**Hexacopter inspection drone with gimbal camera**

**Who needs it and why**
- River and flood authorities patrol dykes and waterways from a van. They need steady zoom pictures, and room to carry a second instrument.

**Flight**
- Half an hour of hover on one battery with the camera fitted.
- 3 kg payload on top of the camera. Take-off mass below 25 kg, the limit for this class of operation.
- Gusts and pull-ups to 1.5 g. Landings to 3 g, level or on one end of the undercarriage.

**Camera**
- Three-axis stabilised. At least 270° of pan, and tilt from level to straight down.
- No undercarriage in the level view during flight.

**Size and handling**
- Ready to fly: inside a 2.5 m circle, at most 0.9 m high.
- In the van: stands on a floor space of 0.95 x 0.95 m, at most 0.9 m high, propellers on.
- Made ready, and its battery changed, without tools.

**Environment**
- Outdoor use in rain. Battery and central electronics protected to IP43.

**Must fit**
- Customers' instruments clamp to two 12 mm rails, 155 mm apart.

**Volume and cost**
- 120 aircraft a year.
- Selling price about €13,000. Build cost at most €6,500, and product tooling at most €20,000 in total.

**Maker and suppliers**
- A small aircraft maker with its own assembly hall, electronics bench and machine shop. Regular suppliers cover castings, composites, plastics (printed, formed or moulded), extrusions, sheet metal, rubber and foam, springs, gears, circuit boards, plating and painting.

---

**What the brief asks of the structure**

I size the structure for 25 kg, the limit of the class: a 21.2 kg aircraft with camera, 3 kg of payload and some growth.
- Arm: 1.5 g carried by three arms, 25 x 9.81 x 1.5 / 3 = 123 N at the rotor.
- Leg: 3 g on two legs, 25 x 9.81 x 3 / 2 = 368 N, level or near one end of a skid.

**Half an hour in the air**

1. **Six 711 mm propellers on a 775 mm radius.** Neighbouring tips clear by 64 mm and the span is 2,261 mm. Ideal hover power at 21.2 kg is 1.25 kW; I budget 2.45 kW. A 44.4 V, 35 Ah pack holds 1,554 Wh, and 80% of it lasts 30 minutes. Propellers of 559 mm would make a smaller aircraft, but power rises as 711/559, which leaves 24 minutes.

2. **Direct-drive outrunner motors.** Full throttle gives about 74 N each, so six lift 1.9 times the 24.2 kg take-off weight. Hover at that weight takes 2.6 x 39.6 / 74 = 1.39 N m, against 1.5 N m rated and 2.6 N m peak. Motors with a 2 mm shorter stack would save 50 g each, but at 1.3 N m they would run 7% over their rating. A reducer would add wear for nothing.

**Getting 2.3 m into a van**

3. **The arms fold straight down, 285 mm from the centre.** Folded 90° sideways there, a pod's edge would stand √(285² + 490²) + 51 = 618 mm out, or 1.2 m across. Folded down, the aircraft is 848 mm wide and under 800 mm long. It stands on its own legs with the pods about 12 mm above the floor. Unplugging the arms would mean six connectors to make in the rain.

4. **Thrust closes the fold.** The pin lies 27 mm below the arm's axis, so lift presses the end faces together above it. A threaded sleeve wedges over a tapered lip and stops the arm dropping. Eight turns by hand free it, and an O-ring drags on the tube so that it can't shake loose. Six disc springs, nested three by three, press two phenolic washers with 1.95 kN; at a friction of 0.36 they brake with about 6.8 N m. A level arm pulls with 4.4 N m, so the 4.5 N m of four springs would leave nothing for wear. The brake holds down to a friction of 4.4 / 6.8 x 0.36 = 0.23. Wet phenolic can fall below that, so the washers must be proved wet or get another lining.

**Arms that stay stiff at this price**

5. **Aluminium tube, 41.275 x 0.9 mm, 6061-T6.** Carbon tube would save about 50 g on each outer arm. The 25 kg limit doesn't need that, and the cost target argues against it. The worst tube section is where the stub leaves its root block: 123 N x 617 mm / 1,128 mm³ = 67 MPa. The tip bends 6 mm over that length; a 25.4 mm tube of the same wall would bend 27 mm.

6. **Two 1.52 mm plates, 46 mm apart, with milled root blocks between.** The gap gives the arms depth, and houses the power board and avionics.

**Legs out of the picture**

7. **Two legs swing up 70° to level.** Fixed legs would cross the picture whenever the camera pans sideways. A servo turns a 16 mm crank, and a link pushes the leg up. Lifting takes at most 0.6 kg x 9.81 x 0.4 m x 0.7 = 1.6 N m at the crank; the servo is rated 3 N m and stalls at 6.

8. **Landing loads bypass the servo.** The ground force stands 183 mm outside the pivot and the link 22.6 mm from it, so the link pulls 368 x 183 / 22.6 = 2.98 kN. Its line lies 0.8 mm past the crank's centre, which holds the crank on a stop pin. Two bridge plates join the retracts into one beam and relieve the thin lower plate.

9. **The skids are 7075-T6, 20.6 x 1.2 mm.** A landing on one end gives 368 N x 225 mm / 337 mm³ = 246 MPa, too near the yield of 6061. The 31.75 mm struts see about 173 MPa in bending and stay 6061.

**A steady camera**

10. **Three hollow-shaft motors and a full yoke.** A single-sided arm would hang the camera from one motor's bearings; the yoke adds a 6901 bearing opposite. The 0.15 N m rating holds 1.38 kg even 11 mm off an axis. The camera sits 23 mm ahead of the yaw axis to balance its yoke. Working ranges are 150° of yaw, 85° of roll and 90° of pitch each way, with stops 3° beyond.

11. **Twelve rubber balls carry the gimbal.** Four posts catch it if they tear. It hangs from the payload rails, and leaves 67 mm of clear rail behind it for an instrument. The yaw arm turns 41 mm below the rails and reaches into that space, so a deeper instrument must hang behind its sweep.

**Rain outside, 90 W inside**

12. **The battery lies on top, under a canopy hinged at the nose.** Below, it would take the payload's place. Two pull latches, two buckled straps and one keyed plug need no tools.

13. **A fan draws 4 l/s in through the dome.** A raised stack keeps rain out of the deck's opening. I allow 24 mΩ for the battery, its leads and the power board, to be confirmed on the pack: 55² x 0.024 = 73 W in hover, and 17 W more from electronics and fan. The air warms by 90 / (1.2 x 1,005 x 0.004) = 18.7 K. With the payload, 67 A makes that 125 W and 26 K. Foam gaskets seal the canopy's seam, and a foam bulkhead closes this room off from the open leg bay.

**Cables**

Each arm's supply, throttle and lamp wires run inside its tube, with slack at the fold. Antenna leads share four of the tubes. Gimbal wires take most of a loose turn round the yaw axis, then pass the hollow shafts into grooves in the limbs. Each retract servo has its own converter, so a jammed leg can't pull down the radio.

**How the pieces are made at 120 a year**

- Plates, brackets and grilles: laser-cut sheet, bent where needed. No tooling.
- Arms, struts, skids, rails and camera housing: sawn stock tube.
- Pods, yoke, tees and root blocks: milled 6061. At 720 pods a year a casting die would take much of the tooling budget.
- Fold halves, sleeves, posts and bushes: turned, then milled where needed.
- Canopy and belly: formed ASA sheet on simple tools, which needs draft and open shapes. The dome, with its ledges, is printed.
- Pod caps: moulded polycarbonate. 720 a year repay one small mould.
- Bought: motors, controllers, propellers, servos, gimbal motors, camera block, battery, radio, hinge and latches.

**Assembly and service**

1. Fit bulkhead, standoffs and fan to the lower plate, then both retracts, the bridge plates and the power board.
2. Build each arm on the bench and screw its root block down.
3. Fit leg holders and belly posts, and press a foam plug round the wires into each arm's inner end. Fit avionics and side walls; close with the upper plate and add the tray.
4. Fit belly, rails, legs, then the complete gimbal.
5. Strap in the battery; fit the canopy, and the propellers last.

The gimbal comes off with four screws and two plugs. A leg slides out after one collar screw is loosened.

**Check against the brief**

- Take-off below 25 kg: to be weighed. My piece-by-piece estimate in aluminium is 21.2 kg empty and 24.2 kg loaded. That passes by only 3%.
- Half an hour: to be tested. At 21.2 kg the budget gives 35 x 44.4 x 0.8 / 2,450 = 0.51 h, which a timed hover must confirm. A 28 Ah pack of the same size and the same 6.5 kg would last only 24 minutes. The denser cells of the 35 Ah pack cost more, and must still bear the 160 A of full throttle.
- Rails: 12 mm tubes at 155 mm; met, with the limit on an instrument's depth given above.
- 3 kg payload: to be tested. At 24.2 kg, hover takes 1.39 N m from each motor, 7% below its rating, and 25 kg would take 2.6 x 41 / 74 = 1.44 N m. The battery then gives 67 A, so the heat of the motors and of the room round the battery is to be checked in a loaded hover.
- 1.5 g and 3 g: to be tested. The tubes and skids worked out above stay below yield: 67 and 173 MPa against 276 for 6061-T6, 246 against about 500 for 7075-T6. The bonded, clamped and screwed joints need a load test and a drop test. The leg collar's grip must be worked out first, as an end landing twists the strut with 368 x 0.285 x sin 20° = 36 N m.
- Flying size: 2,261 mm and 807 mm high, against 2.5 m and 0.9 m; met.
- Van space: 848 mm wide, under 800 mm long, 807 mm high, against 0.95 x 0.95 x 0.9 m; met on a flat floor, as the pods clear it by only 12 mm.
- Camera: 300° of pan and tilt to straight down; met. The raised legs stay about 15° above the level line of sight, so a picture over 30° high catches a skid. A 30x block usually sees more than that at its widest, so the clear view stays open: the wide end must be limited, or the camera hung lower.
- No tools for preparation or battery change: met.
- IP43: to be tested. It covers only the room above the bulkhead. Pods, dome and leg bay drain, and rain can enter the arms at the unsealed folds. A foam plug round the wires at each arm's inner end keeps that water out of the room. Outside it, the lamp boards, satellite receiver, interface box, gimbal motors and camera housing have no seal or coating specified yet, and need one for rain.
- Build cost and tooling: not costed. Aluminium tube, laser-cut sheet, formed shells and a single mould serve them, but priced lists of parts and tools must show €6,500 and €20,000.

I can't release the model that follows to you until the open points above are settled and the tests passed.

design.py (build123d, millimetres) builds the pieces and their assembly, and ends with product, the parts list, where each made piece names the folder of its shop programs. Its other words: bodies: what moves as one, the first standing still; joins: how the copies of a body hold; joints: a tree, each at 0 in the pose drawn; stops: copies that meet at the end of a range; loops: pins that close a linkage; order: each copy with the way it comes from, and how far; show: about six seconds of the product at work; slings: cloth or cord fast to two bodies; bends: pressed aside as the other moves; yearly: how many are made in a year; spec: the ratings, loads, sizes and flows of such a product; drives: what moves each axis; tools: tool points with their payload; balances: it walks, flies, swims or balances; harnesses: wires and cables with their ends, holds and runs, cut to length. Part 1 of 4:

FILE: design.py
"""Hexacopter inspection drone: folding arms, retracting legs and a three-axis gimbal camera. The nose points to -y."""

import functools
import math

from build123d import *


def polar(radius, degrees):
    return radius * math.cos(math.radians(degrees)), radius * math.sin(math.radians(degrees))


def circle_of(diameter, count=4, start=45):
    return [polar(diameter / 2, start + 360 * k / count) for k in range(count)]


def corners(x, y):
    return [(x, y), (-x, y), (-x, -y), (x, -y)]


def turned_by(points, degrees):
    c, s = polar(1, degrees)
    return [(x * c - y * s, x * s + y * c) for x, y in points]


UP, DOWN, RIGHT, LEFT, BACK, FRONT = (0, 0, 1), (0, 0, -1), (1, 0, 0), (-1, 0, 0), (0, 1, 0), (0, -1, 0)

# Threads, fits and sheet
PITCH, FINE_PITCH = {2.5: 0.45, 3: 0.5, 4: 0.7, 5: 0.8, 6: 1.0}, 0.75
CLEAR = {2.5: 2.9, 3: 3.4, 4: 4.5}
GLUE_GAP, RUN_GAP, PRESS, SOFT_GAP, CLAMP_GAP, DOWEL_PRESS = 0.2, 0.04, 0.03, 0.06, 0.15, 0.02
PLATE_T, THIN_T, CLINCH_HOLE = 1.52, 0.91, 4.2

# Legs
SPLAY, LEG_LENGTH, TRACK = 20, 535, 602
STRUT_D, SKID_D, TUBE_WALL, STOUT_WALL = 31.75, 20.637, 0.9, 1.2
SKID_LENGTH, FOAM_D, FOAM_LENGTH = 600, 38, 170
HOLDER_D, HOLDER_W, HOLDER_HEAD, HOLDER_SEAT, HOLDER_END, HOLDER_SLIT = 35, 45.6, 30, 40, 116, 15
COLLAR_D, COLLAR_H, COLLAR_SCREW, EAR_W, SLIT = 39, 14, 25, 14, 1.6
TEE_D, TEE_LENGTH, TEE_BLOCK, TEE_SHOULDER, TEE_SPIGOT, TEE_BORE, TEE_EAR = 26, 120, 32, 18, 32, 23, 12
TEE_SCREWS, BUMPER_Z = [(-20.5, -53), (-20.5, 53)], 8
STRUT_LENGTH = LEG_LENGTH - HOLDER_SEAT - TEE_SHOULDER

# Retracts, about the leg's pivot
BASE_W, BASE_H, BASE_WALL, BASE_TOP, BASE_ENDS = 57.15, 76.2, 4.76, 34, (-78, 12)
CRANK_AT, CRANK_R, CRANK_D, PAST_CENTRE = (-55, -23), 16, 12, 4
ROCKER_R, ROCKER_ANGLE, FORK_W, FORK_GAP, LINK_T, LINK_PIN = 28, 55, 18, 8.4, 8, 5
BASE_WINDOWS = [((-27, 11), (32, 26)), ((-58, -4), (26, 17))]
SAW_D, FORK_SAW, SLIT_SAW = 50, -39, -35
ROCKER_AT = polar(ROCKER_R, 270 - ROCKER_ANGLE)
ROCKER_PIN = polar(ROCKER_R, 270 - ROCKER_ANGLE + SPLAY)
CRANK_PIN = (CRANK_AT[0] - polar(CRANK_R, PAST_CENTRE)[0], CRANK_AT[1] - polar(CRANK_R, PAST_CENTRE)[1])
LINK_LENGTH = math.dist(CRANK_PIN, ROCKER_PIN)
LINK_OUTLINE = [(-8, -5.5, 5), (5, -5.5, 5), (8, 7.6, 10), (22, 7.6, 10), (34, -5.5, 5), (LINK_LENGTH + 5.5, -5.5, 5), (LINK_LENGTH + 5.5, 5, 5), (38.5, 8.5, 20), (21.5, 26, 20), (-8, 26, 20)]  # corner, its radius
CRANK_STOPS = [(CRANK_AT[0] + side * x, CRANK_AT[1] + z) for side in (-1, 1) for x, z in turned_by([(14, -(CRANK_D + LINK_PIN) / 2)], -PAST_CENTRE)]
SERVO_HOLES = [(x, z) for x in (-5, 5) for z in (-14, 34)]
SPACER_LENGTH, CROSS_PIN, CROSS_PIN_AT = 19, 2.5, 15
SPLINE_D, SPLINE_ROOT, SPLINE_TEETH, SPLINE_DEPTH = 5.9, 5.4, 25, 5  # the standard 25T servo spline
SPLINE = [polar((SPLINE_ROOT if k % 2 else SPLINE_D) / 2, 180 * k / SPLINE_TEETH) for k in range(2 * SPLINE_TEETH)]
BRIDGE_SCREWS, BRIDGE_EDGE = [(-72, 21), (-72, -21)], 6
PIN_D, BUSH_D, BUSH_LENGTH, BUSH_FLANGE = 6, 8, 5, 0.9
LEG_PIN_GRIP = BASE_W + 2 * (BUSH_LENGTH - BASE_WALL) + 0.2

# Heights
FRAME_GAP = 46
PIVOT_X = TRACK / 2 - polar(LEG_LENGTH, SPLAY)[1]
PIVOT_Z = FOAM_D / 2 + polar(LEG_LENGTH, SPLAY)[0]
UNDER_Z = PIVOT_Z + BASE_TOP
FLOOR_Z = UNDER_Z + PLATE_T
ARM_Z = FLOOR_Z + FRAME_GAP / 2
ROOF_Z = FLOOR_Z + FRAME_GAP
TOP_Z = ROOF_Z + PLATE_T

# Arms, from the centre outward
ROTOR_R, FOLD_R, ANTENNA_R = 775, 285, 536
ARM_ANGLES = [0, 60, 120, 180, 240, 300]
SIDE_FOLD = 88.05  # a side arm's pod then lies against the bumper on the tee
TUBE_D = 41.275
SPIGOT_D, FOLD_BORE = 39.3, 33
BLOCK_R, BLOCK_LENGTH, BLOCK_W = 136, 44, 48
BLOCK_SCREWS, BLOCK_PEG = corners(16, 19.5), 16
BLOCK_HOLES = [p for a in ARM_ANGLES for p in turned_by([(BLOCK_R + x, y) for x, y in BLOCK_SCREWS], a)]
FOLD_D, NOSE_D, LIP_LENGTH, LIP_TIP_D = 46, 40, 20, 44.4
HINGE_DROP, LUG_R, LUG_W, LUG_HEEL, CHEEK_GAP, CHEEK_T, STOP_GAP = 27, 8, 12, 8.5, 18, 5, 0.5
ROOT_BODY, ROOT_END, ROOT_SCREW = 14, 50, 32
THREAD_D, THREAD_PITCH, THREAD_FROM, THREAD_TO, SOCKET_END = 44, 1.5, 23, 44, 82
SLEEVE_D, SLEEVE_FROM, SLEEVE_TO, SLEEVE_GRIP, SLEEVE_TURNS = 50, 10, 55, (24, 42), 8
SOCKET_SCREW = SLEEVE_TO + SLEEVE_TURNS * THREAD_PITCH + 2.75  # its head stops the opened sleeve
THREAD_MINOR = THREAD_D - 1.082 * THREAD_PITCH
DRAG_RING, DRAG_GROOVE_D, DRAG_GROOVE_W, DRAG_AT = (41, 2), 44.7, 2.65, 50.5  # an O-ring, squeezed 14% on the arm's tube
LEAD_IN, LEAD_IN_ANGLE, LEAD_IN_TIP_R, LEAD_IN_CREST_R = 2, 15, 0.2, 2  # where the arm's tube enters that ring, after ISO 3601-2
# The disc springs press with 1.95 kN, so that the two washers brake the fold with 6.8 N m; the level arm's weight pulls with 4.4 N m
FRICTION_D, FRICTION_T, FOLD_FLANGE, FOLD_SHANK, DISC_STACK, FOLD_PIN = 12.5, 1.5, 1.3, 5.7, 4.35, (30, 9.5)
FOLD_CLAMP = LUG_W / 2 + FRICTION_T + FOLD_FLANGE + FOLD_SHANK
STUB_FROM = BLOCK_R - BLOCK_LENGTH / 2
STUB_LENGTH = FOLD_R - ROOT_BODY - STUB_FROM
STUB_HOLES = [BLOCK_LENGTH / 2 + BLOCK_PEG, FOLD_R - ROOT_SCREW - STUB_FROM]
ARM_PLUG, ARM_LEAD, ANTENNA_LEAD = 12, (0, -10), (5, -15)  # the foam plug's length, and where the wires pass it
SADDLE, SADDLE_TOP, ANTENNA_DROP, ANTENNA_HOLE, ANTENNA_STUD = (22, 12), 27, 128, 7, 6.5
ANTENNA_LIFT = 4  # a lock nut, and one turn in which to point the rod down

# Pods and rotors, about the rotor's axis at the arm's level
POD_D, POD_TOP, POD_RIM, POD_WALL, POD_DECK, POD_EDGE = 102, 28, -7, 1.6, 2.5, 5
NECK_D, NECK_W, NECK_END, NECK_ROOT, NECK_SEAT, NECK_BACK, NECK_LUG, NECK_SLIT = 46, 48, -72, -52, -43, -40, -60, -55
POD_PINCH, POD_PEG, LEAD_SLOT = (-66, 24.5), -60, 30
POD_PORT, POD_PORT_D, POD_PORT_WALL = (3, 10), 12, 5
PLINTH_Z, ESC_SCREWS = 20, [(0, -32), (0, 32)]
CAP_SCREWS, CAP_T, CAP_DEPTH = circle_of(92, 3, 0), 2, 8
MOTOR_D, MOTOR_H, MOTOR_SCREWS = 82, 29, circle_of(36)
ADAPTER_D, ADAPTER_H, ADAPTER_WING, ADAPTER_FOOT, ADAPTER_SCREWS = 38, 23, 6, 3, circle_of(23)
PROP_D, PROP_PITCH, PROP_HUB, PROP_BORE = 711, 234, 11.2, 10
HUB_PLATE, HUB_BLOCK, PROP_THREAD, BLADE_PIVOT, BLADE_PIN, BLADE_ROOT = 2, (14.5, 15), 10.5, 24, 5, 9
PROP_SCREWS = circle_of(23, start=0)  # 28 inch propeller hub: four M3 round a 10 mm spigot
BLADE_ROWS = [(38, 16, 5.6), (43, 20, 6.2), (56, 37, 7), (82, 56, 6.5), (115, 63, 6), (170, 59, 5), (230, 48, 4), (290, 35, 3), (332, 23, 2), (PROP_D / 2, 8, 1)]  # radius, chord, thickness
TUBE_FROM = FOLD_R + THREAD_TO
TUBE_LENGTH = ROTOR_R + NECK_SEAT - TUBE_FROM
TUBE_HOLES = [SOCKET_SCREW - THREAD_TO, ROTOR_R + POD_PEG - TUBE_FROM]
LAMP_SIZE, BOARD_T = (30, 73), 1.6

# Centre frame
PLATE_R, LOBE_W, TONGUE_W, TONGUE_END = 159, 52, 96, 204
WALL_ANGLES, WALL_R, WALL_LENGTH, WALL_TABS, TAB_W = [30, 150, 210, 330], 145, 104, (-32, 32), 14
STANDOFFS = corners(41, 176) + corners(108, 84)
POSTS, POST_D, POST_SPIGOT = corners(67.5, 85), 7.938, 6
BOARD_R, BOARD_SCREWS, BOARD_LIFT = 64, corners(33, 19), 6
LEAD_PADS, LEAD_BORE = [(51, 8.5), (51, -5.5)], 4.8
BASE_BOLTS, BASE_SCREWS = [(-66, -14), (-66, 14)], [(BLOCK_R + x - PIVOT_X, y) for x, y in BLOCK_SCREWS if x < 0]
TIE_R, TIE_Y, TIE_H, SERVO_PORT, GIMBAL_PORT = 104, -4, 4.6, 112, (0, 92)
BATTERY_TIE, SERVO_LEAD, FAN_LEAD, GIMBAL_LEAD, LEAD_HOLE, FAN_LEAD_HOLE = (77, 1.5), (80, -56), (-80, -56), (7, 88), 3.5, 2.3
BATTERY, BATTERY_SOCKET, PAD_T, STRAPS = (136, 250, 80), (48, 40), 3, (-80, 80)
PLUG, PLUG_NOSE, PLUG_GRIP, POLES, POLE_D, CONTACT_D = (26, 12), 14, 22, [(-6, 0), (6, 0)], 8, 9  # QS8 with two signal pins
TRAY_T, TRAY_LIFT, TRAY_LIP, TRAY_TAB, TRAY_PLAY, FLARE, FLARE_ANGLE = 1.21, 3, 13, 100, 0.5, 9, 30
TRAY_SCREWS = corners(56, 40) + [(0, -110), (0, 110)]
*TRAY_VENTS, TRAY_ARROW = [(x, y) for x in (-30, 0, 30) for y in (-62, 0, 62)]
BRACKET_W, BRACKET_FROM, BRACKET_BOLT, BRACKET_HOLES, BRACKET_FOOT, BRACKET_WEB = 70, 186, 195, (-26, 26), 3, 212
CONTROLLER, RADIO, AVIONICS_Y = (46, 64, 18), (62, 56, 22), 156
THERMAL_PAD = (30, 52, 0.5)
# The fan draws 4 l/s in at the dome's grilles, round the battery and over the boards, and blows it out through the legs' bay; 90 W warm it by 19 K, and 125 W by 26 K with the payload.
FAN, FAN_H, FAN_SCREWS, AIR_WAY, SCREEN_T = 50, 20, corners(20, 20), 46, 0.6

# Shell, about the centre of the arm plane. Rows: height, half width, half length
SHELL_T, SEAM, SHELL_EDGE, GASKET_T, SQUEEZE = 2, 1, 6, 3.2, 1
SHOULDER_ROWS = [(-14, 178, 229), (1, 176, 226), (26, 170, 211), (54, 155, 183), (78, 134, 153), (97, 106, 122), (112, 66, 86)]
BELLY_ROWS = [(-14, 178, 229), (1, 176, 226), (24, 172, 220), (48, 163, 209), (72, 147, 192), (92, 124, 169), (105, 100, 146)]
# Facets: height, half width of the front, half width, half length
SPINE_ROWS = [(1, 82, 126, 240), (24, 80, 124, 238), (122, 55, 73, 140)]
CHIN_ROWS = [(1, 82, 126, 240), (10, 81, 125, 239), (80, 40, 84, 176)]
FLANK_SWEEP = 1.6
DECK_H, BELLY_DEPTH = SPINE_ROWS[-1][0], BELLY_ROWS[-1][0]
NOSE_DRAFT = math.degrees(math.atan2(SPINE_ROWS[0][3] - SPINE_ROWS[1][3], SPINE_ROWS[1][0] - SPINE_ROWS[0][0]))
CHIN_SLOPE = math.degrees(math.atan2(CHIN_ROWS[1][3] - CHIN_ROWS[2][3], CHIN_ROWS[2][0] - CHIN_ROWS[1][0]))
PANEL_LINE_Z, PANEL_LINE_D, PANEL_LINE_DEPTH = 92, 1.587, 0.4
# The canopy swings up on a hinge in the seam at the nose, and two plungers latch it at the tail
HINGE_W, LEAF, LEAF_T, LEAF_HOLE, LEAF_SCREWS, LEAF_COLLAR, KNUCKLE_R, HINGE_PIN, HINGE_LUG = 60, 17, 1.2, 12, (-22, 22), 2, 2.7, 2.8, 5
KNUCKLE_Y, KNUCKLE_Z = (a + b for a, b in zip((SPINE_ROWS[0][3], SEAM), turned_by([(KNUCKLE_R - LEAF_T - SHELL_T, KNUCKLE_R)], NOSE_DRAFT)[0]))
CANOPY_SWING, HINGE_NOTCH = round(90 + NOSE_DRAFT), (HINGE_W / 2 + 0.5, KNUCKLE_Z + HINGE_LUG + 0.8)
LATCH_Z, LATCH_THREAD, LATCH_NECK, LATCH_PIN, LATCH_STROKE, STRIKE, STRIKE_HOLE = 12, 8, 7, 5, 6, 7.8, 5.4
BUTTON_Z, BUTTON_D, BUTTON_BEZEL, BUTTON_LENGTH, BUTTON_SEAL = 19, 12, 15, 16, (1, 0.85)  # the seal free and squeezed
EYELET_T, EYELET_REACH, CRIMP_LENGTH, CORD_D, CORD_LOOP = 0.8, 12, 5, 1.5, [(-216, 38), (-138, 48)]
GROMMET_D, GROMMET_LENGTH, GROMMET_R = 46, 22, [171, 225, 225, 171, 225, 225]
LEG_SLOT_X, LEG_SLOT_W = 88, 49
BELLY_PORT, DECK_PORT, PORT_D = (0, 62), (0, -8), 16
DOME_ROWS, DOME_Y, DOME_T = [(0, 66, 104), (30, 62, 101), (58, 58, 94), (82, 53, 84), (97, 43, 66), (105, 24, 40)], 30, 2.4
APRON_ROWS = [(0, 52, 68, 134), (30, 48, 59, 66)]
APRON_TOE = 132  # the apron ends two layers thick, not in a feather edge
RIDGE_ROWS = [(0, 36, 40, 136), (30, 30, 35, 108), (64, 17, 21, 86), (88, 13, 17, 60), (100, 10, 14, 26)]
INTAKE = Plane((0, -26, 0), x_dir=RIGHT, z_dir=(0, *polar(1, 178.5)))
DOME_ROOF, DOME_LEDGE, STACK_FOOT, STACK_FRONT, STACK_BACK, STACK_WALL = 5, 8, 7.5, 42, 22, 1.8
GRILLE_OUTLINE = [(36, 32), (58, 32), (54, 58), (47, 81), (34, 94), (17, 94), (23, 62)]
DOME_SCREWS = [(-26, -118), (26, -118), (55, 0), (-55, 0), (-42, 98), (42, 98)]
RECEIVER_Y, RECEIVER_POSTS = 45, circle_of(66, 3, 90)

# Payload rails and gimbal
RAIL_D, RAIL_BORE, RAIL_SPAN, RAIL_ENDS = 12, 10.3, 155, (-125, 100)
HANGER_H, CLAMP_H, CLAMP_T = 20, 18, 8
CLAMP_SCREW = RAIL_SPAN / 2 - POSTS[0][0]
GIMBAL_Y, DAMPER_GAP, DAMPER_HOLE, DAMPER_EAR = -60, 13, 7, 20.5
DAMPER_EARS = corners(POSTS[0][0], 53)  # gimbal fixings 106 mm apart
DAMPERS = [(x + math.copysign(1, x) * u, y + v) for x, y in DAMPER_EARS for u, v in circle_of(27, 3, 60)]
CATCH_D, CATCH_HOLE, CATCH_HEAD, CATCH_GAP, CATCH_LENGTH = 6, 10, 14, 2.5, 20.5
BOX, BOX_Y, BOX_SCREWS = (45, 44, 19), 48, [(-27, 8), (27, 8)]
GIMBAL_MOTOR_D, GIMBAL_MOTOR_H, GIMBAL_BORE, LINER_BORE, LINER_LENGTH = 42, 20, 9, 7, 8
STATOR_SCREWS, ROTOR_SCREWS = circle_of(30), circle_of(20)
YAW_CUP_D, YAW_CUP_FLOOR, YAW_PORT = 72, 2, (28, 0)
LIMB_T, LIMB_W, LIMB_BEND, GROOVE_W, GROOVE_DEPTH, GROOVE_CUTTER, SCREW_SINK = 10, 28, 35, 6.4, 7, 25, 3
YAW_DROP, YOKE_HALF, YOKE_BACK = 100, 73, 84
YAW_BACK = YOKE_BACK + LIMB_T + GIMBAL_MOTOR_H
CAMERA_AHEAD = 23  # of the yaw axis, which then passes through the centre of mass of all that it turns
YAW_REACH = YAW_BACK - CAMERA_AHEAD
BARREL_D, BARREL_T, BARREL_SCREWS = 44, 1.5, [(0, -9), (0, 9)]
CAMERA_W, CAMERA_H, CAMERA_LENGTH, CAMERA_R, CAMERA_WALL = 82.55, 76.2, 120, 12, 2.5
COVER_T, COVER_LIP, COVER_SCREW, COVER_ROWS, WINDOW = 8, 8, 4.5, (-21, 21), (62, 54, 2)
CAMERA_SEAT, SEAT_D = 41, 43  # faced on each side of the tube
HUB_LENGTH = YOKE_HALF - GIMBAL_MOTOR_H - CAMERA_SEAT
REGISTER_D, REGISTER_DEPTH, END_FLOAT = 12, 2.5, 1
HUB_PILOT, TRUNNION_PILOT, TRUNNION_FOOT, TRUNNION_SCREWS = 12, 26, 5, circle_of(34, 3, 90)
ZOOM_BLOCK, ZOOM_FRONT, ZOOM_SCREWS = (50, 84, 60), 46, [(0, -25), (0, 15)]
BELLY_Z = ARM_Z - BELLY_DEPTH
POST_LENGTH = UNDER_Z - BELLY_Z
RAIL_Z = BELLY_Z - HANGER_H / 2
MOUNT_Z = RAIL_Z - CLAMP_H / 2 - PLATE_T
CARRIER_Z = MOUNT_Z - DAMPER_GAP - PLATE_T
YAW_Z = CARRIER_Z - YAW_CUP_FLOOR - GIMBAL_MOTOR_H
CAMERA_Z = YAW_Z - YAW_DROP

# Stops that spare the gimbal's wires, 3 degrees past its working range of 150, 85 and 90 each way
YAW_SWING, ROLL_SWING, PITCH_SWING = 153, 88, 93
LIMIT_PIN, LIMIT_R, LIMIT_OUT, YAW_STOP_D = 3, 25, 12, 6.35
YAW_STOP = (0, -LIMIT_R)
LIMIT_ANGLE = YAW_SWING - 90 + math.degrees((LIMIT_PIN + YAW_STOP_D) / 2 / LIMIT_R)
ARM_PINS, YOKE_PINS = ([polar(LIMIT_R, a), polar(LIMIT_R, 180 - a)] for a in (LIMIT_ANGLE, LIMIT_ANGLE - ROLL_SWING - math.degrees(LIMIT_PIN / LIMIT_R)))
PITCH_PIN, PITCH_GROOVE = (0, -16.5), (4, 3.5)


# Features that many pieces share

ON_BASE = (Align.CENTER, Align.CENTER, Align.MIN)
FROM_TOP = (Align.CENTER, Align.CENTER, Align.MAX)


def face_at(normal, distance):
    """The plane that looks along normal, that far from the origin; its x is X, or Y if it looks along X."""
    return Plane(Vector(normal) * distance, x_dir=BACK if normal[0] else RIGHT, z_dir=normal)


def holes(plane, points, diameter, depth):
    with Locations(plane), Locations(*points):
        Cylinder(diameter / 2, depth, align=FROM_TOP, mode=Mode.SUBTRACT)


def tapped(plane, points, size, depth):
    """Blind threads, with the tap drill four pitches deeper."""
    holes(plane, points, size, depth)
    holes(plane, points, size - PITCH[size], depth + 4 * PITCH[size])


def revolved(profile, axis=Axis.Z, mode=Mode.ADD):
    """A closed profile of (diameter, place along the axis), turned about X or Z."""
    with BuildSketch(Plane.XZ, mode=Mode.PRIVATE) as section:
        Polygon(*[(d / 2, s) if axis == Axis.Z else (s, d / 2) for d, s in profile], align=None)
    revolve(section.sketch, axis, mode=mode)


def slab(x0, x1, y0, y1, z0, z1, mode=Mode.ADD):
    with Locations((x0, y0, z0)):
        Box(x1 - x0, y1 - y0, z1 - z0, align=Align.MIN, mode=mode)


def on_circle(sketch, radius, centre=(0, 0)):
    """The corners of a sketch where another edge runs into that circle."""
    lies = lambda p: abs(math.dist((p.X, p.Y), centre) - radius) < 1e-4
    return list({v for e in sketch.edges() if not lies(e @ 0.5) for v in e.vertices() if lies(v)})


def sleeve(outside, inside, length):
    with BuildPart() as piece:
        with BuildSketch():
            Circle(outside / 2)
            Circle(inside / 2, mode=Mode.SUBTRACT)
        extrude(amount=length)
    return piece.part


def tube(diameter, length, cross_holes=(), port=None, wall=TUBE_WALL, lead_in=False):
    """Thin tube along X."""
    with BuildPart() as piece:
        if lead_in:
            r = diameter / 2
            tip, crest = (0, r - LEAD_IN * math.tan(math.radians(LEAD_IN_ANGLE))), (LEAD_IN, r)
            with BuildSketch() as section:
                Polygon((0, r - wall), (length, r - wall), (length, r), crest, tip, align=None)
                fillet(section.vertices().sort_by_distance(tip)[0], LEAD_IN_TIP_R)
                fillet(section.vertices().sort_by_distance(crest)[0], LEAD_IN_CREST_R)
            revolve(axis=Axis.X)
        else:
            with BuildSketch(Plane.YZ):
                Circle(diameter / 2)
                Circle(diameter / 2 - wall, mode=Mode.SUBTRACT)
            extrude(amount=length)
        if cross_holes:
            holes(face_at(FRONT, diameter), [(x, 0) for x in cross_holes], 3.2, 2 * diameter)
        if port:
            holes(face_at(port, diameter), [(ANTENNA_R - TUBE_FROM, 0)], ANTENNA_HOLE, diameter)
    return piece.part


def pillar(diameter, length):
    with BuildPart() as piece:
        Cylinder(diameter / 2, length, align=ON_BASE)
        chamfer(piece.edges().filter_by(GeomType.CIRCLE), 0.3)
        tapped(face_at(UP, length), [(0, 0)], 3, 9)
        tapped(face_at(DOWN, 0), [(0, 0)], 3, 9)
    return piece.part




def centre_plate_sketch():
    lobes = [p for a in ARM_ANGLES for p in turned_by([(PLATE_R, -LOBE_W / 2), (PLATE_R, LOBE_W / 2)], a)]
    with BuildSketch(mode=Mode.PRIVATE) as plate:
        Polygon(*lobes, align=None)
        Rectangle(TONGUE_W, 2 * TONGUE_END)
        fillet(plate.vertices(), 4)
        with Locations(*BLOCK_HOLES, *STANDOFFS):
            Circle(CLEAR[3] / 2, mode=Mode.SUBTRACT)
        with Locations(*[Rot(0, 0, a) * Pos(WALL_R, y) for a in WALL_ANGLES for y in WALL_TABS]):
            Rectangle(PLATE_T + 0.2, TAB_W + 0.3, mode=Mode.SUBTRACT)
    return plate.sketch


def make_lower_plate():
    with BuildPart() as piece:
        with BuildSketch():
            add(centre_plate_sketch())
            with Locations(*POSTS, *BOARD_SCREWS, *FAN_SCREWS, *[(side * (PIVOT_X + x), y) for side in (1, -1) for x, y in BASE_BOLTS]):
                Circle(CLEAR[3] / 2, mode=Mode.SUBTRACT)
            with Locations(*[Rot(0, 0, a) * Pos(SERVO_PORT - 6, 0) for a in WALL_ANGLES]):
                RectangleRounded(44, 34, 10, mode=Mode.SUBTRACT)
            with Locations(GIMBAL_PORT, (0, -GIMBAL_PORT[1])):
                RectangleRounded(44, 40, 10, mode=Mode.SUBTRACT)
            Circle(AIR_WAY / 2, mode=Mode.SUBTRACT)
        extrude(amount=PLATE_T)
    return piece.part


def make_upper_plate():
    with BuildPart() as piece:
        with BuildSketch():
            add(centre_plate_sketch())
            with Locations(*TRAY_SCREWS):
                Circle(CLINCH_HOLE / 2, mode=Mode.SUBTRACT)
            with Locations(*corners(BRACKET_HOLES[1], BRACKET_BOLT)):
                Circle(CLEAR[3] / 2, mode=Mode.SUBTRACT)
            with Locations(*[Rot(0, 0, a) * Pos(SERVO_PORT, 0) for a in WALL_ANGLES]):
                RectangleRounded(52, 28, 10, mode=Mode.SUBTRACT)
            with Locations((0, -AVIONICS_Y), (0, AVIONICS_Y)):
                RectangleRounded(56, 52, 10, mode=Mode.SUBTRACT)
            RectangleRounded(84, 150, 30, mode=Mode.SUBTRACT)  # access to the power board
        extrude(amount=PLATE_T)
    return piece.part


def make_side_wall():
    with BuildPart() as piece:
        with BuildSketch():
            Rectangle(WALL_LENGTH, FRAME_GAP - 0.2)
            with Locations(*[(x, 0) for x in WALL_TABS]):
                Rectangle(TAB_W, FRAME_GAP + 2 * PLATE_T)
            with GridLocations(32, 0, 3, 1):
                RectangleRounded(25, 30, 6, mode=Mode.SUBTRACT)
        extrude(amount=PLATE_T)
    return piece.part


def make_root_block():
    with BuildPart() as piece:
        Box(BLOCK_LENGTH, BLOCK_W, FRAME_GAP)
        holes(face_at(RIGHT, BLOCK_LENGTH / 2), [(0, 0)], TUBE_D + GLUE_GAP, BLOCK_LENGTH)
        chamfer(piece.edges().filter_by(GeomType.CIRCLE).sort_by(Axis.X)[-1], 0.5)
        with BuildSketch():
            RectangleRounded(20, 36, 5)
        extrude(amount=FRAME_GAP, both=True, mode=Mode.SUBTRACT)
        for way in (UP, DOWN):
            tapped(face_at(way, FRAME_GAP / 2), BLOCK_SCREWS, 3, 7.5)
        holes(face_at(FRONT, BLOCK_W / 2), [(BLOCK_PEG, 0)], 3, 6)
    return piece.part


def make_standoff():
    return pillar(6.35, FRAME_GAP)


def make_belly_post():
    """Its spigot passes the belly, so that the rail's hanger is drawn against metal."""
    with BuildPart() as piece:
        revolved([(0, 0), (POST_D - 0.6, 0), (POST_D, 0.3), (POST_D, POST_LENGTH - SHELL_T), (POST_SPIGOT, POST_LENGTH - SHELL_T), (POST_SPIGOT, POST_LENGTH - 0.3), (POST_SPIGOT - 0.6, POST_LENGTH), (0, POST_LENGTH)])
        tapped(face_at(UP, POST_LENGTH), [(0, 0)], 3, 9)
        tapped(face_at(DOWN, 0), [(0, 0)], 3, 9)
    return piece.part


def make_board_spacer():
    return sleeve(6.35, CLEAR[3], BOARD_LIFT)


def make_tray_spacer():
    return sleeve(9.525, CLEAR[3], TRAY_LIFT)


def make_long_spacer():
    return sleeve(6.35, CLEAR[3], SPACER_LENGTH)


def bent_sheet(plane, middle, thickness):
    """The section of a sheet along the corners of its middle line, bent with an inner radius of one thickness."""
    with BuildSketch(plane, mode=Mode.PRIVATE) as section:
        with BuildLine():
            FilletPolyline(*middle, radius=1.5 * thickness)
        trace(line_width=thickness)
    return section.sketch


def lip_line(inside):
    """A lip of the tray, flared to lead the battery in."""
    x, (rise, spread) = inside + TRAY_T / 2, polar(FLARE, FLARE_ANGLE)
    return [(x, TRAY_T / 2), (x, TRAY_LIP), (x + spread, TRAY_LIP + rise)]


def make_battery_tray():
    half_w, half_l = BATTERY[0] / 2 + TRAY_PLAY, BATTERY[1] / 2 + TRAY_PLAY
    with BuildPart() as piece:
        with BuildSketch():
            RectangleRounded(2 * half_w - 5, 2 * half_l - 5, 6)
        extrude(amount=TRAY_T)
        for plane, lip in ((Plane.XZ, lip_line(half_w)), (Plane.YZ, lip_line(half_l))):
            extrude(bent_sheet(plane, [(-x, z) for x, z in lip[::-1]] + lip, TRAY_T), TRAY_TAB / 2, both=True)
        with BuildSketch():
            with Locations(*TRAY_VENTS):
                SlotOverall(50, 20, rotation=90)
            with Locations(TRAY_ARROW):  # points to the side of the battery's socket
                Polygon((-12, -4), (0, -4), (0, -11), (11, 0), (0, 11), (0, 4), (-12, 4), align=None)
            with Locations(*TRAY_SCREWS):
                Circle(CLEAR[3] / 2)
        extrude(amount=TRAY_T, mode=Mode.SUBTRACT)
    return piece.part


def make_battery_pad():
    with BuildPart() as piece:
        with BuildSketch():
            RectangleRounded(BATTERY[0] - 6, BATTERY[1] - 8, 6)
            RectangleRounded(84, 180, 10, mode=Mode.SUBTRACT)
            with Locations(*TRAY_SCREWS):
                Circle(4, mode=Mode.SUBTRACT)
        extrude(amount=PAD_T)
    return piece.part


def make_avionics_pad():
    with BuildPart() as piece:
        with BuildSketch():
            RectangleRounded(44, 54, 4)
        extrude(amount=PAD_T)
    return piece.part


def tail_y(z, inward=0.0):
    return SPINE_ROWS[0][3] - inward / math.cos(math.radians(NOSE_DRAFT)) - (z - SEAM) * math.tan(math.radians(NOSE_DRAFT))


def tail_face(inward=0.0):
    """The upright band at the canopy's tail, at the height of its latches."""
    return Plane((0, tail_y(LATCH_Z), LATCH_Z), x_dir=RIGHT, z_dir=(0, *polar(1, NOSE_DRAFT))).offset(-inward)


def nose_face():
    """The band at the canopy's nose, in front of the hinge's pin; its y points up."""
    return Plane((0, -KNUCKLE_Y, KNUCKLE_Z), x_dir=RIGHT, z_dir=(0, *polar(1, 180 - NOSE_DRAFT))).offset(SHELL_T + LEAF_T - KNUCKLE_R)


def button_face():
    """The facet under the belly's tail, floor up."""
    z, *_, length = CHIN_ROWS[1]
    return Plane((0, length - (BUTTON_Z - z) * math.tan(math.radians(CHIN_SLOPE)), BUTTON_Z), x_dir=RIGHT, z_dir=(0, *polar(1, CHIN_SLOPE)))


def canopy_bracket_line():
    top = (FRAME_GAP - PLATE_T) / 2
    return [(BRACKET_FROM, top), *[(tail_y(z, STRIKE + PLATE_T / 2), z) for z in (top, BRACKET_FOOT)]]


def hinge_bracket_line():
    top, foot = (FRAME_GAP - PLATE_T) / 2, KNUCKLE_Z + KNUCKLE_R - LEAF_T - PLATE_T / 2
    return [(BRACKET_FROM, top), (BRACKET_WEB, top), (BRACKET_WEB, foot), (KNUCKLE_Y - 6, foot)]


def bracket(line):
    extrude(bent_sheet(Plane.YZ, line, PLATE_T), BRACKET_W / 2, both=True)
    holes(face_at(UP, FRAME_GAP / 2), [(x, BRACKET_BOLT) for x in BRACKET_HOLES], CLINCH_HOLE, PLATE_T)


def make_canopy_bracket():
    """The strike of the two latches."""
    with BuildPart() as piece:
        bracket(canopy_bracket_line())
        holes(tail_face(STRIKE - 1), [(x, 0) for x in BRACKET_HOLES], STRIKE_HOLE, PLATE_T + 2)
    return piece.part


def make_hinge_bracket():
    with BuildPart() as piece:
        bracket(hinge_bracket_line())
        holes(face_at(UP, 10), [(x, KNUCKLE_Y - LEAF_HOLE) for x in LEAF_SCREWS], CLEAR[3], 10)
    return piece.part




def hull(rows, wall=0.0, power=3.2, steps=12):
    """A smooth body through level, squarish ovals; with wall, the room inside it."""
    rib = Edge.make_spline([Vector(w, l, z) for z, w, l in rows])
    sections = []
    for k in range(steps + 1):
        size, rate, points = rib @ (k / steps), rib % (k / steps), []
        for c, s in circle_of(2, 32, 90):
            u, v = (t / (abs(c) ** power + abs(s) ** power) ** (1 / power) for t in (c, s))
            out = Vector(u * abs(u) ** (power - 2) / size.X, v * abs(v) ** (power - 2) / size.Y).normalized()
            lean = (rate.X * u * out.X + rate.Y * v * out.Y) / rate.Z
            points.append(Vector(size.X * u, size.Y * v, size.Z) - out * wall * math.hypot(1, lean))
        sections.append(Wire([Edge.make_spline(points, periodic=True, parameters=list(range(33)))]))
    return Solid.make_loft(sections)


def spine(rows, wall=0.0):
    """The faceted ridge from nose to tail, with rounded edges."""
    quarter = lambda z, front, w, l: [Vector(0, -l, z), Vector(front, -l, z), Vector(w, FLANK_SWEEP * (w - front) - l, z), Vector(w, 0, z)]
    with BuildPart(mode=Mode.PRIVATE) as ridge:
        slab(-200, 200, -300, 300, -20, rows[-1][0] - SHELL_EDGE)
        for low, high in zip(rows, rows[1:]):
            for a, b, c in zip(quarter(*low), quarter(*low)[1:], quarter(*high)):
                n = (b - a).cross(c - a)
                for sx, sy in corners(1, 1):
                    split(bisect_by=Plane((sx * a.X, sy * a.Y, a.Z), z_dir=(sx * n.X, sy * n.Y, n.Z)).offset(-SHELL_EDGE), keep=Keep.BOTTOM)
        offset(amount=SHELL_EDGE - wall, kind=Kind.ARC)
    return ridge.part


@functools.cache
def canopy_body(wall=0.0):
    return hull(SHOULDER_ROWS, wall) + spine(SPINE_ROWS, wall)


@functools.cache
def belly_body(wall=0.0):
    """Floor up, as it lies on its forming tool."""
    bowl = hull(BELLY_ROWS, wall) + spine(CHIN_ROWS, wall)
    return bowl.split(Plane.XY.offset(BELLY_DEPTH - wall), Keep.BOTTOM) if wall else bowl


def arm_openings():
    for angle in ARM_ANGLES:
        holes(Plane((*polar(260, angle), 0), x_dir=DOWN, z_dir=(*polar(1, angle), 0)), [(0, 0)], GROMMET_D, 110)


def bonnet_face(z):
    """The slope of the canopy's nose, at that height; its y points up the slope."""
    (z0, *_, y0), (z1, *_, y1) = SPINE_ROWS[1:]
    return Plane((0, -y0 - (y1 - y0) * (z - z0) / (z1 - z0), z), x_dir=RIGHT, z_dir=(0, z0 - z1, y0 - y1))


def panel_line():
    """The axis of the groove across that slope, as y and z."""
    axis = bonnet_face(PANEL_LINE_Z).offset(PANEL_LINE_D / 2 - PANEL_LINE_DEPTH).origin
    return axis.Y, axis.Z


def make_canopy():
    with BuildPart() as piece:
        add(canopy_body())
        split(bisect_by=Plane.XY.offset(SEAM))
        add(canopy_body(SHELL_T), mode=Mode.SUBTRACT)
        arm_openings()
        holes(face_at(RIGHT, 70), [panel_line()], PANEL_LINE_D, 140)
        holes(face_at(UP, DECK_H), DOME_SCREWS + [(x, RECEIVER_Y + y) for x, y in RECEIVER_POSTS + FAN_SCREWS], CLEAR[3], 4)
        holes(face_at(UP, DECK_H), [DECK_PORT], PORT_D, 4)
        holes(face_at(UP, DECK_H), [(0, RECEIVER_Y)], AIR_WAY, 4)
        holes(tail_face(-1), [(x, 0) for x in BRACKET_HOLES], LATCH_THREAD + 0.3, 6)
        holes(nose_face().offset(1), [(x, LEAF_HOLE) for x in LEAF_SCREWS], CLEAR[3], 6)
        slab(-HINGE_NOTCH[0], HINGE_NOTCH[0], -KNUCKLE_Y - 5, 5 - KNUCKLE_Y, 0, HINGE_NOTCH[1], Mode.SUBTRACT)
    return piece.part


def make_belly():
    with BuildPart() as piece:
        add(belly_body())
        split(bisect_by=Plane.XY.offset(SEAM))
        add(belly_body(SHELL_T), mode=Mode.SUBTRACT)
        arm_openings()
        with BuildSketch():  # slots in which the legs swing up
            with PolarLocations(LEG_SLOT_X, 2):
                RectangleRounded(100, LEG_SLOT_W, 10, align=(Align.MIN, Align.CENTER))
        extrude(amount=BELLY_DEPTH + 1, mode=Mode.SUBTRACT)
        holes(face_at(UP, BELLY_DEPTH), POSTS, POST_SPIGOT + 0.6, 4)
        holes(face_at(UP, BELLY_DEPTH), [BELLY_PORT], PORT_D, 4)
        holes(button_face().offset(1), [(0, 0)], BUTTON_D + 0.3, 4)
    return piece.part


def gasket(toward):
    """The stretch of the seam between two arms that lies nearest a point; the canopy's rim presses into its foam."""
    with BuildPart() as piece:
        with BuildSketch():
            for wall, mode in ((0.0, Mode.ADD), (5, Mode.SUBTRACT)):
                rim = canopy_body(wall).split(Plane.XY.offset(SEAM), Keep.BOTTOM).faces().sort_by(Axis.Z)[-1]
                add(Pos(0, 0, -SEAM) * rim, mode=mode)
            Rectangle(600, LEG_SLOT_W + SQUEEZE, mode=Mode.SUBTRACT)
            with Locations(*[Rot(0, 0, ARM_ANGLES[k]) for k in REAR_ARMS]):
                Rectangle(600, GROMMET_D + SQUEEZE, mode=Mode.SUBTRACT)
        extrude(ShapeList(piece.pending_faces).sort_by_distance(toward)[0], GASKET_T, dir=UP)
    return piece.part


def make_end_gasket():
    return gasket((0, 240, 0))


def make_side_gasket():
    return gasket((170, 100, 0))


def make_bulkhead():
    """Closed-cell foam under the lower plate. Its edge lies against the belly, and parts the dry room from the legs' open bay"""
    level = ARM_Z - UNDER_Z + 0.5
    with BuildPart() as piece:
        with BuildSketch():
            add(Pos(0, 0, -level) * belly_body(SHELL_T).split(Plane.XY.offset(level), Keep.BOTTOM).faces().sort_by(Axis.Z)[-1])
            with PolarLocations(PIVOT_X + sum(BASE_ENDS) / 2, 2):
                Rectangle(BASE_ENDS[1] - BASE_ENDS[0] + 0.4, BASE_W + 0.4, mode=Mode.SUBTRACT)
            RectangleRounded(FAN + 0.4, FAN + 0.4, 3, mode=Mode.SUBTRACT)
            with Locations(*BLOCK_HOLES, *STANDOFFS, *BOARD_SCREWS, *POSTS):
                Circle(4.2, mode=Mode.SUBTRACT)
            for d, points in ((LEAD_HOLE, corners(*SERVO_LEAD)[::2] + corners(*GIMBAL_LEAD)[:2]), (FAN_LEAD_HOLE, [FAN_LEAD])):
                with Locations(*points):  # slit, so that a plug pushes through
                    Circle(d / 2, mode=Mode.SUBTRACT)
                    Rectangle(0.8, 14, mode=Mode.SUBTRACT)
        extrude(amount=GASKET_T)
    return piece.part


def wedge(rows, wall=0.0, ruled=True):
    """A ramp up the front of the dome, with bevelled corners."""
    sections = []
    for k, (z, front, w, l) in enumerate(rows):
        z, front, w, l = z - wall * (k == len(rows) - 1), front - wall, w - wall, l - (2.5 if ruled else 1.4) * wall * (k < len(rows) - 1)
        half = [(front, -l, z), (w, FLANK_SWEEP * (w - front) - l, z), (w, -10 - wall - z / 30, z)]
        sections.append(Wire.make_polygon(half + [(-x, y, z) for x, y, z in half[::-1]]))
    return Solid.make_loft(sections, ruled)


def grille_sketch(plane, inset=0.0):
    with BuildSketch(plane, mode=Mode.PRIVATE) as eye:
        Polygon(*GRILLE_OUTLINE, align=None)
        fillet(eye.vertices(), 6)
        if inset:
            offset(amount=-inset)
    return eye.sketch


@functools.cache
def dome_body(wall=0.0):
    with BuildPart(mode=Mode.PRIVATE) as body:
        add(Pos(0, DOME_Y) * hull(DOME_ROWS, wall))
        if wall:
            split(bisect_by=Plane.XY.offset(DOME_ROWS[-1][0] - DOME_ROOF), keep=Keep.BOTTOM)
        split(bisect_by=INTAKE.offset(-wall), keep=Keep.BOTTOM)
        add(wedge(APRON_ROWS, wall))
        split(bisect_by=face_at(FRONT, APRON_TOE), keep=Keep.BOTTOM)
        add(wedge(RIDGE_ROWS, wall, ruled=False))
    return body.part


def intakes(length):
    opening = extrude(grille_sketch(INTAKE.offset(-DOME_T), 3), length, dir=FRONT, mode=Mode.PRIVATE)
    return [opening, opening.mirror(Plane.YZ)]


def outlets():
    """Drains at the dome's tail, for the rain that the grilles let in"""
    with BuildSketch(Plane.XZ.offset(-120), mode=Mode.PRIVATE) as slots:
        with GridLocations(10, 0, 5, 1):
            Trapezoid(5, 18, 87, align=(Align.CENTER, Align.MIN))
    return extrude(slots.sketch, -20, mode=Mode.PRIVATE)


def make_dome():
    with BuildPart(mode=Mode.PRIVATE) as room:
        add(dome_body(DOME_T))
        with BuildSketch():  # ledges that take the screws from below
            with Locations((0, 51), (0, -168)):
                Rectangle(140, 114)
            with Locations((0, 30)):
                RectangleRounded(98, 126, 22, mode=Mode.SUBTRACT)
            Rectangle(50, 120, align=(Align.CENTER, Align.MIN), mode=Mode.SUBTRACT)
        extrude(amount=DOME_LEDGE, both=True, mode=Mode.SUBTRACT)
    with BuildPart() as piece:
        add(dome_body())
        add(room.part, mode=Mode.SUBTRACT)
        add([*intakes(2 * DOME_T), outlets()], mode=Mode.SUBTRACT)
        holes(face_at(UP, DOME_LEDGE), DOME_SCREWS, 2.3, DOME_LEDGE)
    return piece.part


def make_air_stack():
    """It stands over the deck's opening, roofed by the ground plane, and turns its tall side to the rain from the grilles"""
    with BuildPart() as piece:
        Cylinder(AIR_WAY / 2 + STACK_WALL, STACK_FRONT, align=ON_BASE)
        with BuildSketch(Plane.YZ):
            Polygon((-5, STACK_FRONT), (10, STACK_BACK), (FAN, STACK_BACK), (FAN, STACK_FRONT), align=None)
        extrude(amount=FAN, both=True, mode=Mode.SUBTRACT)
        case(FAN, FAN, STACK_FOOT, 5)
        holes(face_at(DOWN, 0), [(0, 0)], AIR_WAY, STACK_FRONT)
        holes(face_at(DOWN, 0), FAN_SCREWS, 2.3, STACK_FOOT)
    return piece.part


def make_grille():
    field = grille_sketch(Plane.XY, 4.5).face()
    spots = [(x + 2.5 * (row % 2), 36 + 4.4 * row) for row in range(14) for x in range(20, 56, 5)]
    with BuildPart() as piece:
        extrude(grille_sketch(Plane.XY), THIN_T)
        holes(face_at(UP, THIN_T), [p for p in spots if field.is_inside(p)], 3.5, THIN_T)
    return piece.part


def make_ground_plane():
    with BuildPart() as piece:
        Cylinder(38, THIN_T, align=ON_BASE)
        holes(face_at(UP, THIN_T), RECEIVER_POSTS, CLEAR[3], THIN_T)
    return piece.part


def make_arm_grommet():
    return sleeve(GROMMET_D + 2 * SQUEEZE, TUBE_D + SOFT_GAP, GROMMET_LENGTH)


def make_side_grommet():
    """Its square foot fills the leg's slot down to the bulkhead."""
    with BuildPart() as piece:
        with BuildSketch():
            Circle(GROMMET_D / 2 + SQUEEZE)
            Rectangle(LEG_SLOT_W + 2 * SQUEEZE, ARM_Z - UNDER_Z + SQUEEZE, align=(Align.CENTER, Align.MAX))
            Circle((TUBE_D + SOFT_GAP) / 2, mode=Mode.SUBTRACT)
        extrude(amount=GROMMET_LENGTH)
    return piece.part


# Arms


def make_stub_tube():
    return tube(TUBE_D, STUB_LENGTH, STUB_HOLES)


def make_arm_plug():
    """Closed-cell foam, cut 1 mm too wide and drawn as the tube squeezes it. A slit to the rim lets it close round the wires"""
    with BuildPart() as piece:
        with BuildSketch(Plane.YZ):
            Circle((TUBE_D - 2 * TUBE_WALL + PRESS) / 2)
            with Locations(ARM_LEAD):
                Circle(7.5 / 2, mode=Mode.SUBTRACT)
                Rectangle(20, 0.2, rotation=-45, align=(Align.MIN, Align.CENTER), mode=Mode.SUBTRACT)
            with Locations(ANTENNA_LEAD):
                Circle(1.2 / 2, mode=Mode.SUBTRACT)
        extrude(amount=ARM_PLUG / 2, both=True)
    return piece.part


def make_front_arm_tube():
    return tube(TUBE_D, TUBE_LENGTH, TUBE_HOLES, lead_in=True)


def make_side_arm_tube():
    return tube(TUBE_D, TUBE_LENGTH, TUBE_HOLES, BACK, lead_in=True)


def make_rear_arm_tube():
    return tube(TUBE_D, TUBE_LENGTH, TUBE_HOLES, DOWN, lead_in=True)


def lug_sketch(diameter, width, bottom, blend):
    """The section of a hinge half with its lug beneath."""
    with BuildSketch(Plane.YZ, mode=Mode.PRIVATE) as section:
        Circle(diameter / 2)
        Rectangle(width, bottom, align=(Align.CENTER, Align.MAX))
        fillet(on_circle(section, diameter / 2), blend)
        Circle(diameter / 2 - 1, mode=Mode.SUBTRACT)
    return section.sketch


def make_fold_root():
    """The inner half of the fold. Thrust presses the outer half against its end face; the sleeve wedges over its tapered lip."""
    width = CHEEK_GAP + 2 * CHEEK_T
    with BuildPart() as piece:
        revolved([(FOLD_BORE, -ROOT_END), (SPIGOT_D - 1.6, -ROOT_END), (SPIGOT_D, 0.8 - ROOT_END), (SPIGOT_D, -ROOT_BODY), (FOLD_D, -ROOT_BODY), (FOLD_D, SLEEVE_FROM - 2),
                  (LIP_TIP_D, LIP_LENGTH), (NOSE_D + 0.1, LIP_LENGTH), (NOSE_D + 0.1, 0), (FOLD_BORE, 0)], Axis.X)
        slab(0, LIP_LENGTH, -FOLD_D, FOLD_D, -FOLD_D, 4, Mode.SUBTRACT)
        extrude(lug_sketch(FOLD_D, width, HINGE_DROP + LUG_R, 5), -ROOT_BODY)
        with Locations((0, 0, -HINGE_DROP)):
            Cylinder(LUG_R, width, rotation=(90, 0, 0))
        slab(-LUG_R - STOP_GAP, LUG_R, -CHEEK_GAP / 2, CHEEK_GAP / 2, -FOLD_D, -10, Mode.SUBTRACT)  # its floor stops the folded arm
        holes(face_at(FRONT, width / 2), [(0, -HINGE_DROP)], BUSH_D, width)
        holes(face_at(FRONT, FOLD_D), [(-ROOT_SCREW, 0)], 3, 2 * FOLD_D)
    return piece.part


def make_fold_socket():
    """The outer half of the fold, with an M44 x 1.5 thread for the sleeve."""
    with BuildPart() as piece:
        revolved([(FOLD_BORE + 2.5, 0), (NOSE_D, 0), (NOSE_D, THREAD_FROM), (THREAD_D, THREAD_FROM), (THREAD_D, THREAD_TO - 1), (THREAD_D - 2, THREAD_TO),
                  (SPIGOT_D, THREAD_TO), (SPIGOT_D, SOCKET_END - 0.8), (SPIGOT_D - 1.6, SOCKET_END), (FOLD_BORE, SOCKET_END), (FOLD_BORE, THREAD_TO - 2), (FOLD_BORE + 2.5, THREAD_TO - 6)], Axis.X)
        extrude(lug_sketch(NOSE_D, LUG_W, HINGE_DROP + LUG_R + STOP_GAP, 2.5), LUG_HEEL)
        with Locations((0, 0, -HINGE_DROP)):
            Cylinder(LUG_R, LUG_W, rotation=(90, 0, 0))
        holes(face_at(FRONT, LUG_W / 2), [(0, -HINGE_DROP)], PIN_D, LUG_W)
        holes(face_at(FRONT, FOLD_D), [(SOCKET_SCREW, 0)], 3, 2 * FOLD_D)
    return piece.part


def make_lock_sleeve():
    mouth = LIP_TIP_D + (FOLD_D - LIP_TIP_D) * (LIP_LENGTH - SLEEVE_FROM) / (LIP_LENGTH - SLEEVE_FROM + 2)
    with BuildPart() as piece:
        revolved([(mouth, SLEEVE_FROM), (SLEEVE_D - 1.6, SLEEVE_FROM), (SLEEVE_D, SLEEVE_FROM + 0.8), (SLEEVE_D, SLEEVE_TO - 6), (SLEEVE_D - 3, SLEEVE_TO), (THREAD_MINOR, SLEEVE_TO),
                  (THREAD_MINOR, THREAD_TO + 1), (THREAD_D, THREAD_TO + 1), (THREAD_D, THREAD_FROM + 2), (LIP_TIP_D, THREAD_FROM + 2), (LIP_TIP_D, LIP_LENGTH)], Axis.X)
        holes(face_at(LEFT, -THREAD_TO - 1), [(0, 0)], LIP_TIP_D, DRAG_GROOVE_W)  # the thread's relief
        holes(face_at(LEFT, -DRAG_AT), [(0, 0)], DRAG_GROOVE_D, DRAG_GROOVE_W)
        for x in SLEEVE_GRIP:  # grooves at each side of the grip
            revolved([(SLEEVE_D - 1.2, x), (SLEEVE_D, x), (SLEEVE_D, x + 2), (SLEEVE_D - 1.2, x + 2)], Axis.X, Mode.SUBTRACT)
    return piece.part


def make_bush():
    d = BUSH_D + PRESS
    with BuildPart() as piece:
        revolved([(PIN_D, -BUSH_FLANGE), (10, -BUSH_FLANGE), (10, 0), (d, 0), (d, BUSH_LENGTH - 0.5), (d - 0.6, BUSH_LENGTH), (PIN_D, BUSH_LENGTH)])
    return piece.part

def make_fold_bush():
    """A sliding fit in the cheek, so that it passes the disc springs' force on to the friction washer."""
    d = BUSH_D - RUN_GAP
    with BuildPart() as piece:
        revolved([(PIN_D, -FOLD_FLANGE), (FRICTION_D, -FOLD_FLANGE), (FRICTION_D, 0), (d, 0), (d, FOLD_SHANK - 0.2), (d - 0.4, FOLD_SHANK), (PIN_D, FOLD_SHANK)])
    return piece.part


def make_friction_washer():
    """Its foot stands on the floor between the cheeks, so that it can't turn with the lug."""
    foot = 0.15 - LUG_R - STOP_GAP
    with BuildPart() as piece:
        with BuildSketch():
            Circle(FRICTION_D / 2)
            Polygon((0, FRICTION_D / 2), (foot, LUG_R), (foot, -LUG_R), (0, -FRICTION_D / 2), align=None)
            Circle(PIN_D / 2 + 0.1, mode=Mode.SUBTRACT)
        extrude(amount=FRICTION_T)
    return piece.part


def make_antenna_saddle():
    with BuildPart() as piece:
        with BuildSketch(Plane.YZ):
            Rectangle(SADDLE[1], SADDLE_TOP, align=(Align.CENTER, Align.MIN))
            Circle(TUBE_D / 2, mode=Mode.SUBTRACT)
        extrude(amount=SADDLE[0] / 2, both=True)
        holes(face_at(UP, SADDLE_TOP), [(0, 0)], 6, 10)
    return piece.part


# Pods and rotors


def make_pod():
    neck = NECK_D / 2
    with BuildPart() as piece:
        with Locations((0, 0, POD_RIM)):
            Cylinder(POD_D / 2, POD_TOP - POD_RIM, align=ON_BASE)
        fillet(piece.edges().sort_by(Axis.Z)[-1], POD_EDGE)
        with BuildSketch(Plane.XY.offset(POD_RIM)) as plan:  # blend into the neck
            Circle(POD_D / 2)
            Rectangle(-NECK_ROOT, NECK_W, align=(Align.MAX, Align.CENTER))
            fillet(on_circle(plan, POD_D / 2), 10)
        extrude(amount=neck - POD_RIM)
        with BuildSketch(Plane.YZ.offset(NECK_END)) as clamp:  # split clamp with its lug on top
            Circle(neck)
            Rectangle(EAR_W, POD_TOP, align=(Align.CENTER, Align.MIN))
            fillet(on_circle(clamp, neck), 5)
            with PolarLocations(0, 2):  # flats that seat the locating screw and lengthen its thread
                Polygon((0, 0), polar(neck, -25), (NECK_W / 2, -3), (NECK_W / 2, 3), polar(neck, 25), align=None)
        extrude(amount=NECK_ROOT - NECK_END)
        slab(NECK_LUG, NECK_ROOT, -neck, neck, neck, POD_TOP, Mode.SUBTRACT)
        with BuildSketch(Plane.YZ.offset(NECK_ROOT)) as chin:
            Circle(neck)
            with Locations((0, POD_RIM)):
                Rectangle(60, 40, align=(Align.CENTER, Align.MIN))
            fillet(on_circle(chin, neck), 5)
            with Locations((0, POD_RIM)):
                Rectangle(NECK_W, 40, align=(Align.CENTER, Align.MAX), mode=Mode.INTERSECT)
        extrude(amount=NECK_BACK - NECK_ROOT)
        with BuildSketch(Plane.XY.offset(POD_RIM)) as room:  # room for the speed controller
            Circle(POD_D / 2 - POD_WALL)
            with Locations((NECK_SEAT + POD_PORT_WALL, 0)):
                Rectangle(20, POD_D, align=(Align.MAX, Align.CENTER), mode=Mode.SUBTRACT)
            with Locations(*CAP_SCREWS):
                Circle(4, mode=Mode.SUBTRACT)
            fillet(on_circle(room, POD_D / 2 - POD_WALL), 5)
        extrude(amount=POD_TOP - POD_DECK - POD_RIM, mode=Mode.SUBTRACT)
        with BuildSketch(Plane.XY.offset(PLINTH_Z)):  # plinth that takes the controller's heat
            Polygon((19, 0), (19, 22), (6, 37), (-6, 37), (-19, 22), (-19, 0), align=None)
            mirror(about=Plane.XZ)
        extrude(amount=POD_TOP - PLINTH_Z - 1)
        holes(face_at(LEFT, -NECK_END), [(0, 0)], TUBE_D + CLAMP_GAP, NECK_SEAT - NECK_END)
        revolved([(0, NECK_END), (TUBE_D + CLAMP_GAP + 1, NECK_END), (TUBE_D + CLAMP_GAP - 1, NECK_END + 1), (0, NECK_END + 1)], Axis.X, Mode.SUBTRACT)
        holes(face_at(RIGHT, NECK_SEAT + POD_PORT_WALL), [POD_PORT], POD_PORT_D, POD_PORT_WALL)
        with BuildSketch(Plane.XY.offset(POD_TOP)):
            SlotCenterPoint((NECK_END, 0), (NECK_SLIT, 0), 2)
            with Locations((LEAD_SLOT, 0)):
                SlotOverall(18, 8, rotation=90)
        extrude(amount=-9, mode=Mode.SUBTRACT)
        holes(face_at(UP, POD_TOP), MOTOR_SCREWS, CLEAR[4], 10)
        holes(face_at(DOWN, -PLINTH_Z), MOTOR_SCREWS, 8, 4.2)
        holes(face_at(UP, POD_TOP), ESC_SCREWS, 3, 10)
        tapped(face_at(DOWN, -POD_RIM), CAP_SCREWS, 3, 7.5)
        holes(face_at(FRONT, neck), [POD_PINCH], 3, NECK_D)
        holes(face_at(FRONT, neck), [POD_PINCH], CLEAR[3], neck)
        holes(face_at(FRONT, neck), [POD_PINCH], 6, neck - EAR_W / 2)
        holes(face_at(FRONT, NECK_W / 2), [(POD_PEG, 0)], 3, 5)
    return piece.part


def pod_cap_dish(wall=0.0):
    """Profile of the lamp lens, or of the hollow in it."""
    return [(0, 0), (72 - 2 * wall, 0), (71.6 - 2 * wall, wall - CAP_T - 0.2), (48 - wall, wall - CAP_T - CAP_DEPTH), (0, wall - CAP_T - CAP_DEPTH)]


def make_pod_cap():
    with BuildPart() as piece:
        revolved([(0, 0), (POD_D, 0), (POD_D - 2, -CAP_T), (0, -CAP_T)])
        split(bisect_by=Plane.YZ.offset(NECK_BACK + 0.8))
        revolved(pod_cap_dish())
        revolved(pod_cap_dish(CAP_T), mode=Mode.SUBTRACT)
        holes(face_at(UP, 0), CAP_SCREWS, CLEAR[3] + 0.2, CAP_T)
        holes(face_at(UP, 0), [(0, 0)], 2.5, CAP_T + CAP_DEPTH)  # drain
    return piece.part


def make_prop_adapter():
    with BuildPart() as piece:
        Cylinder(ADAPTER_D / 2, ADAPTER_H, align=ON_BASE)
        with BuildSketch(Plane.XY.offset(ADAPTER_H)) as wing:
            Polygon((-31, -13), (0, -21), (31, -13), (31, 13), (0, 21), (-31, 13), align=None)
            fillet(wing.vertices(), 7)
        extrude(amount=-ADAPTER_WING)
        revolved([(0, ADAPTER_H), (PROP_BORE - RUN_GAP, ADAPTER_H), (PROP_BORE - RUN_GAP, ADAPTER_H + 3.5), (PROP_BORE - RUN_GAP - 1, ADAPTER_H + 4), (0, ADAPTER_H + 4)])
        holes(face_at(DOWN, 0), [(0, 0)], 15, 16)  # fits the bell's pilot
        holes(face_at(UP, ADAPTER_H), ADAPTER_SCREWS, CLEAR[3], ADAPTER_H)
        holes(face_at(UP, ADAPTER_H), ADAPTER_SCREWS, 6, ADAPTER_H - ADAPTER_FOOT)
        tapped(face_at(UP, ADAPTER_H), PROP_SCREWS, 3, PROP_THREAD)
    return piece.part


def make_lamp_board():
    with BuildPart() as piece:
        Box(*LAMP_SIZE, BOARD_T, align=ON_BASE)
        holes(face_at(UP, BOARD_T), ESC_SCREWS, 3.2, BOARD_T)
    return piece.part


def make_power_board():
    with BuildPart() as piece:
        with BuildSketch():
            RegularPolygon(BOARD_R, 12, major_radius=False, rotation=15)
        extrude(amount=BOARD_T)
        holes(face_at(UP, BOARD_T), BOARD_SCREWS, 3.2, BOARD_T)
        holes(face_at(UP, BOARD_T), turned_by(LEAD_PADS, WALL_ANGLES[0]), LEAD_BORE, BOARD_T)  # for the battery's lead
    return piece.part
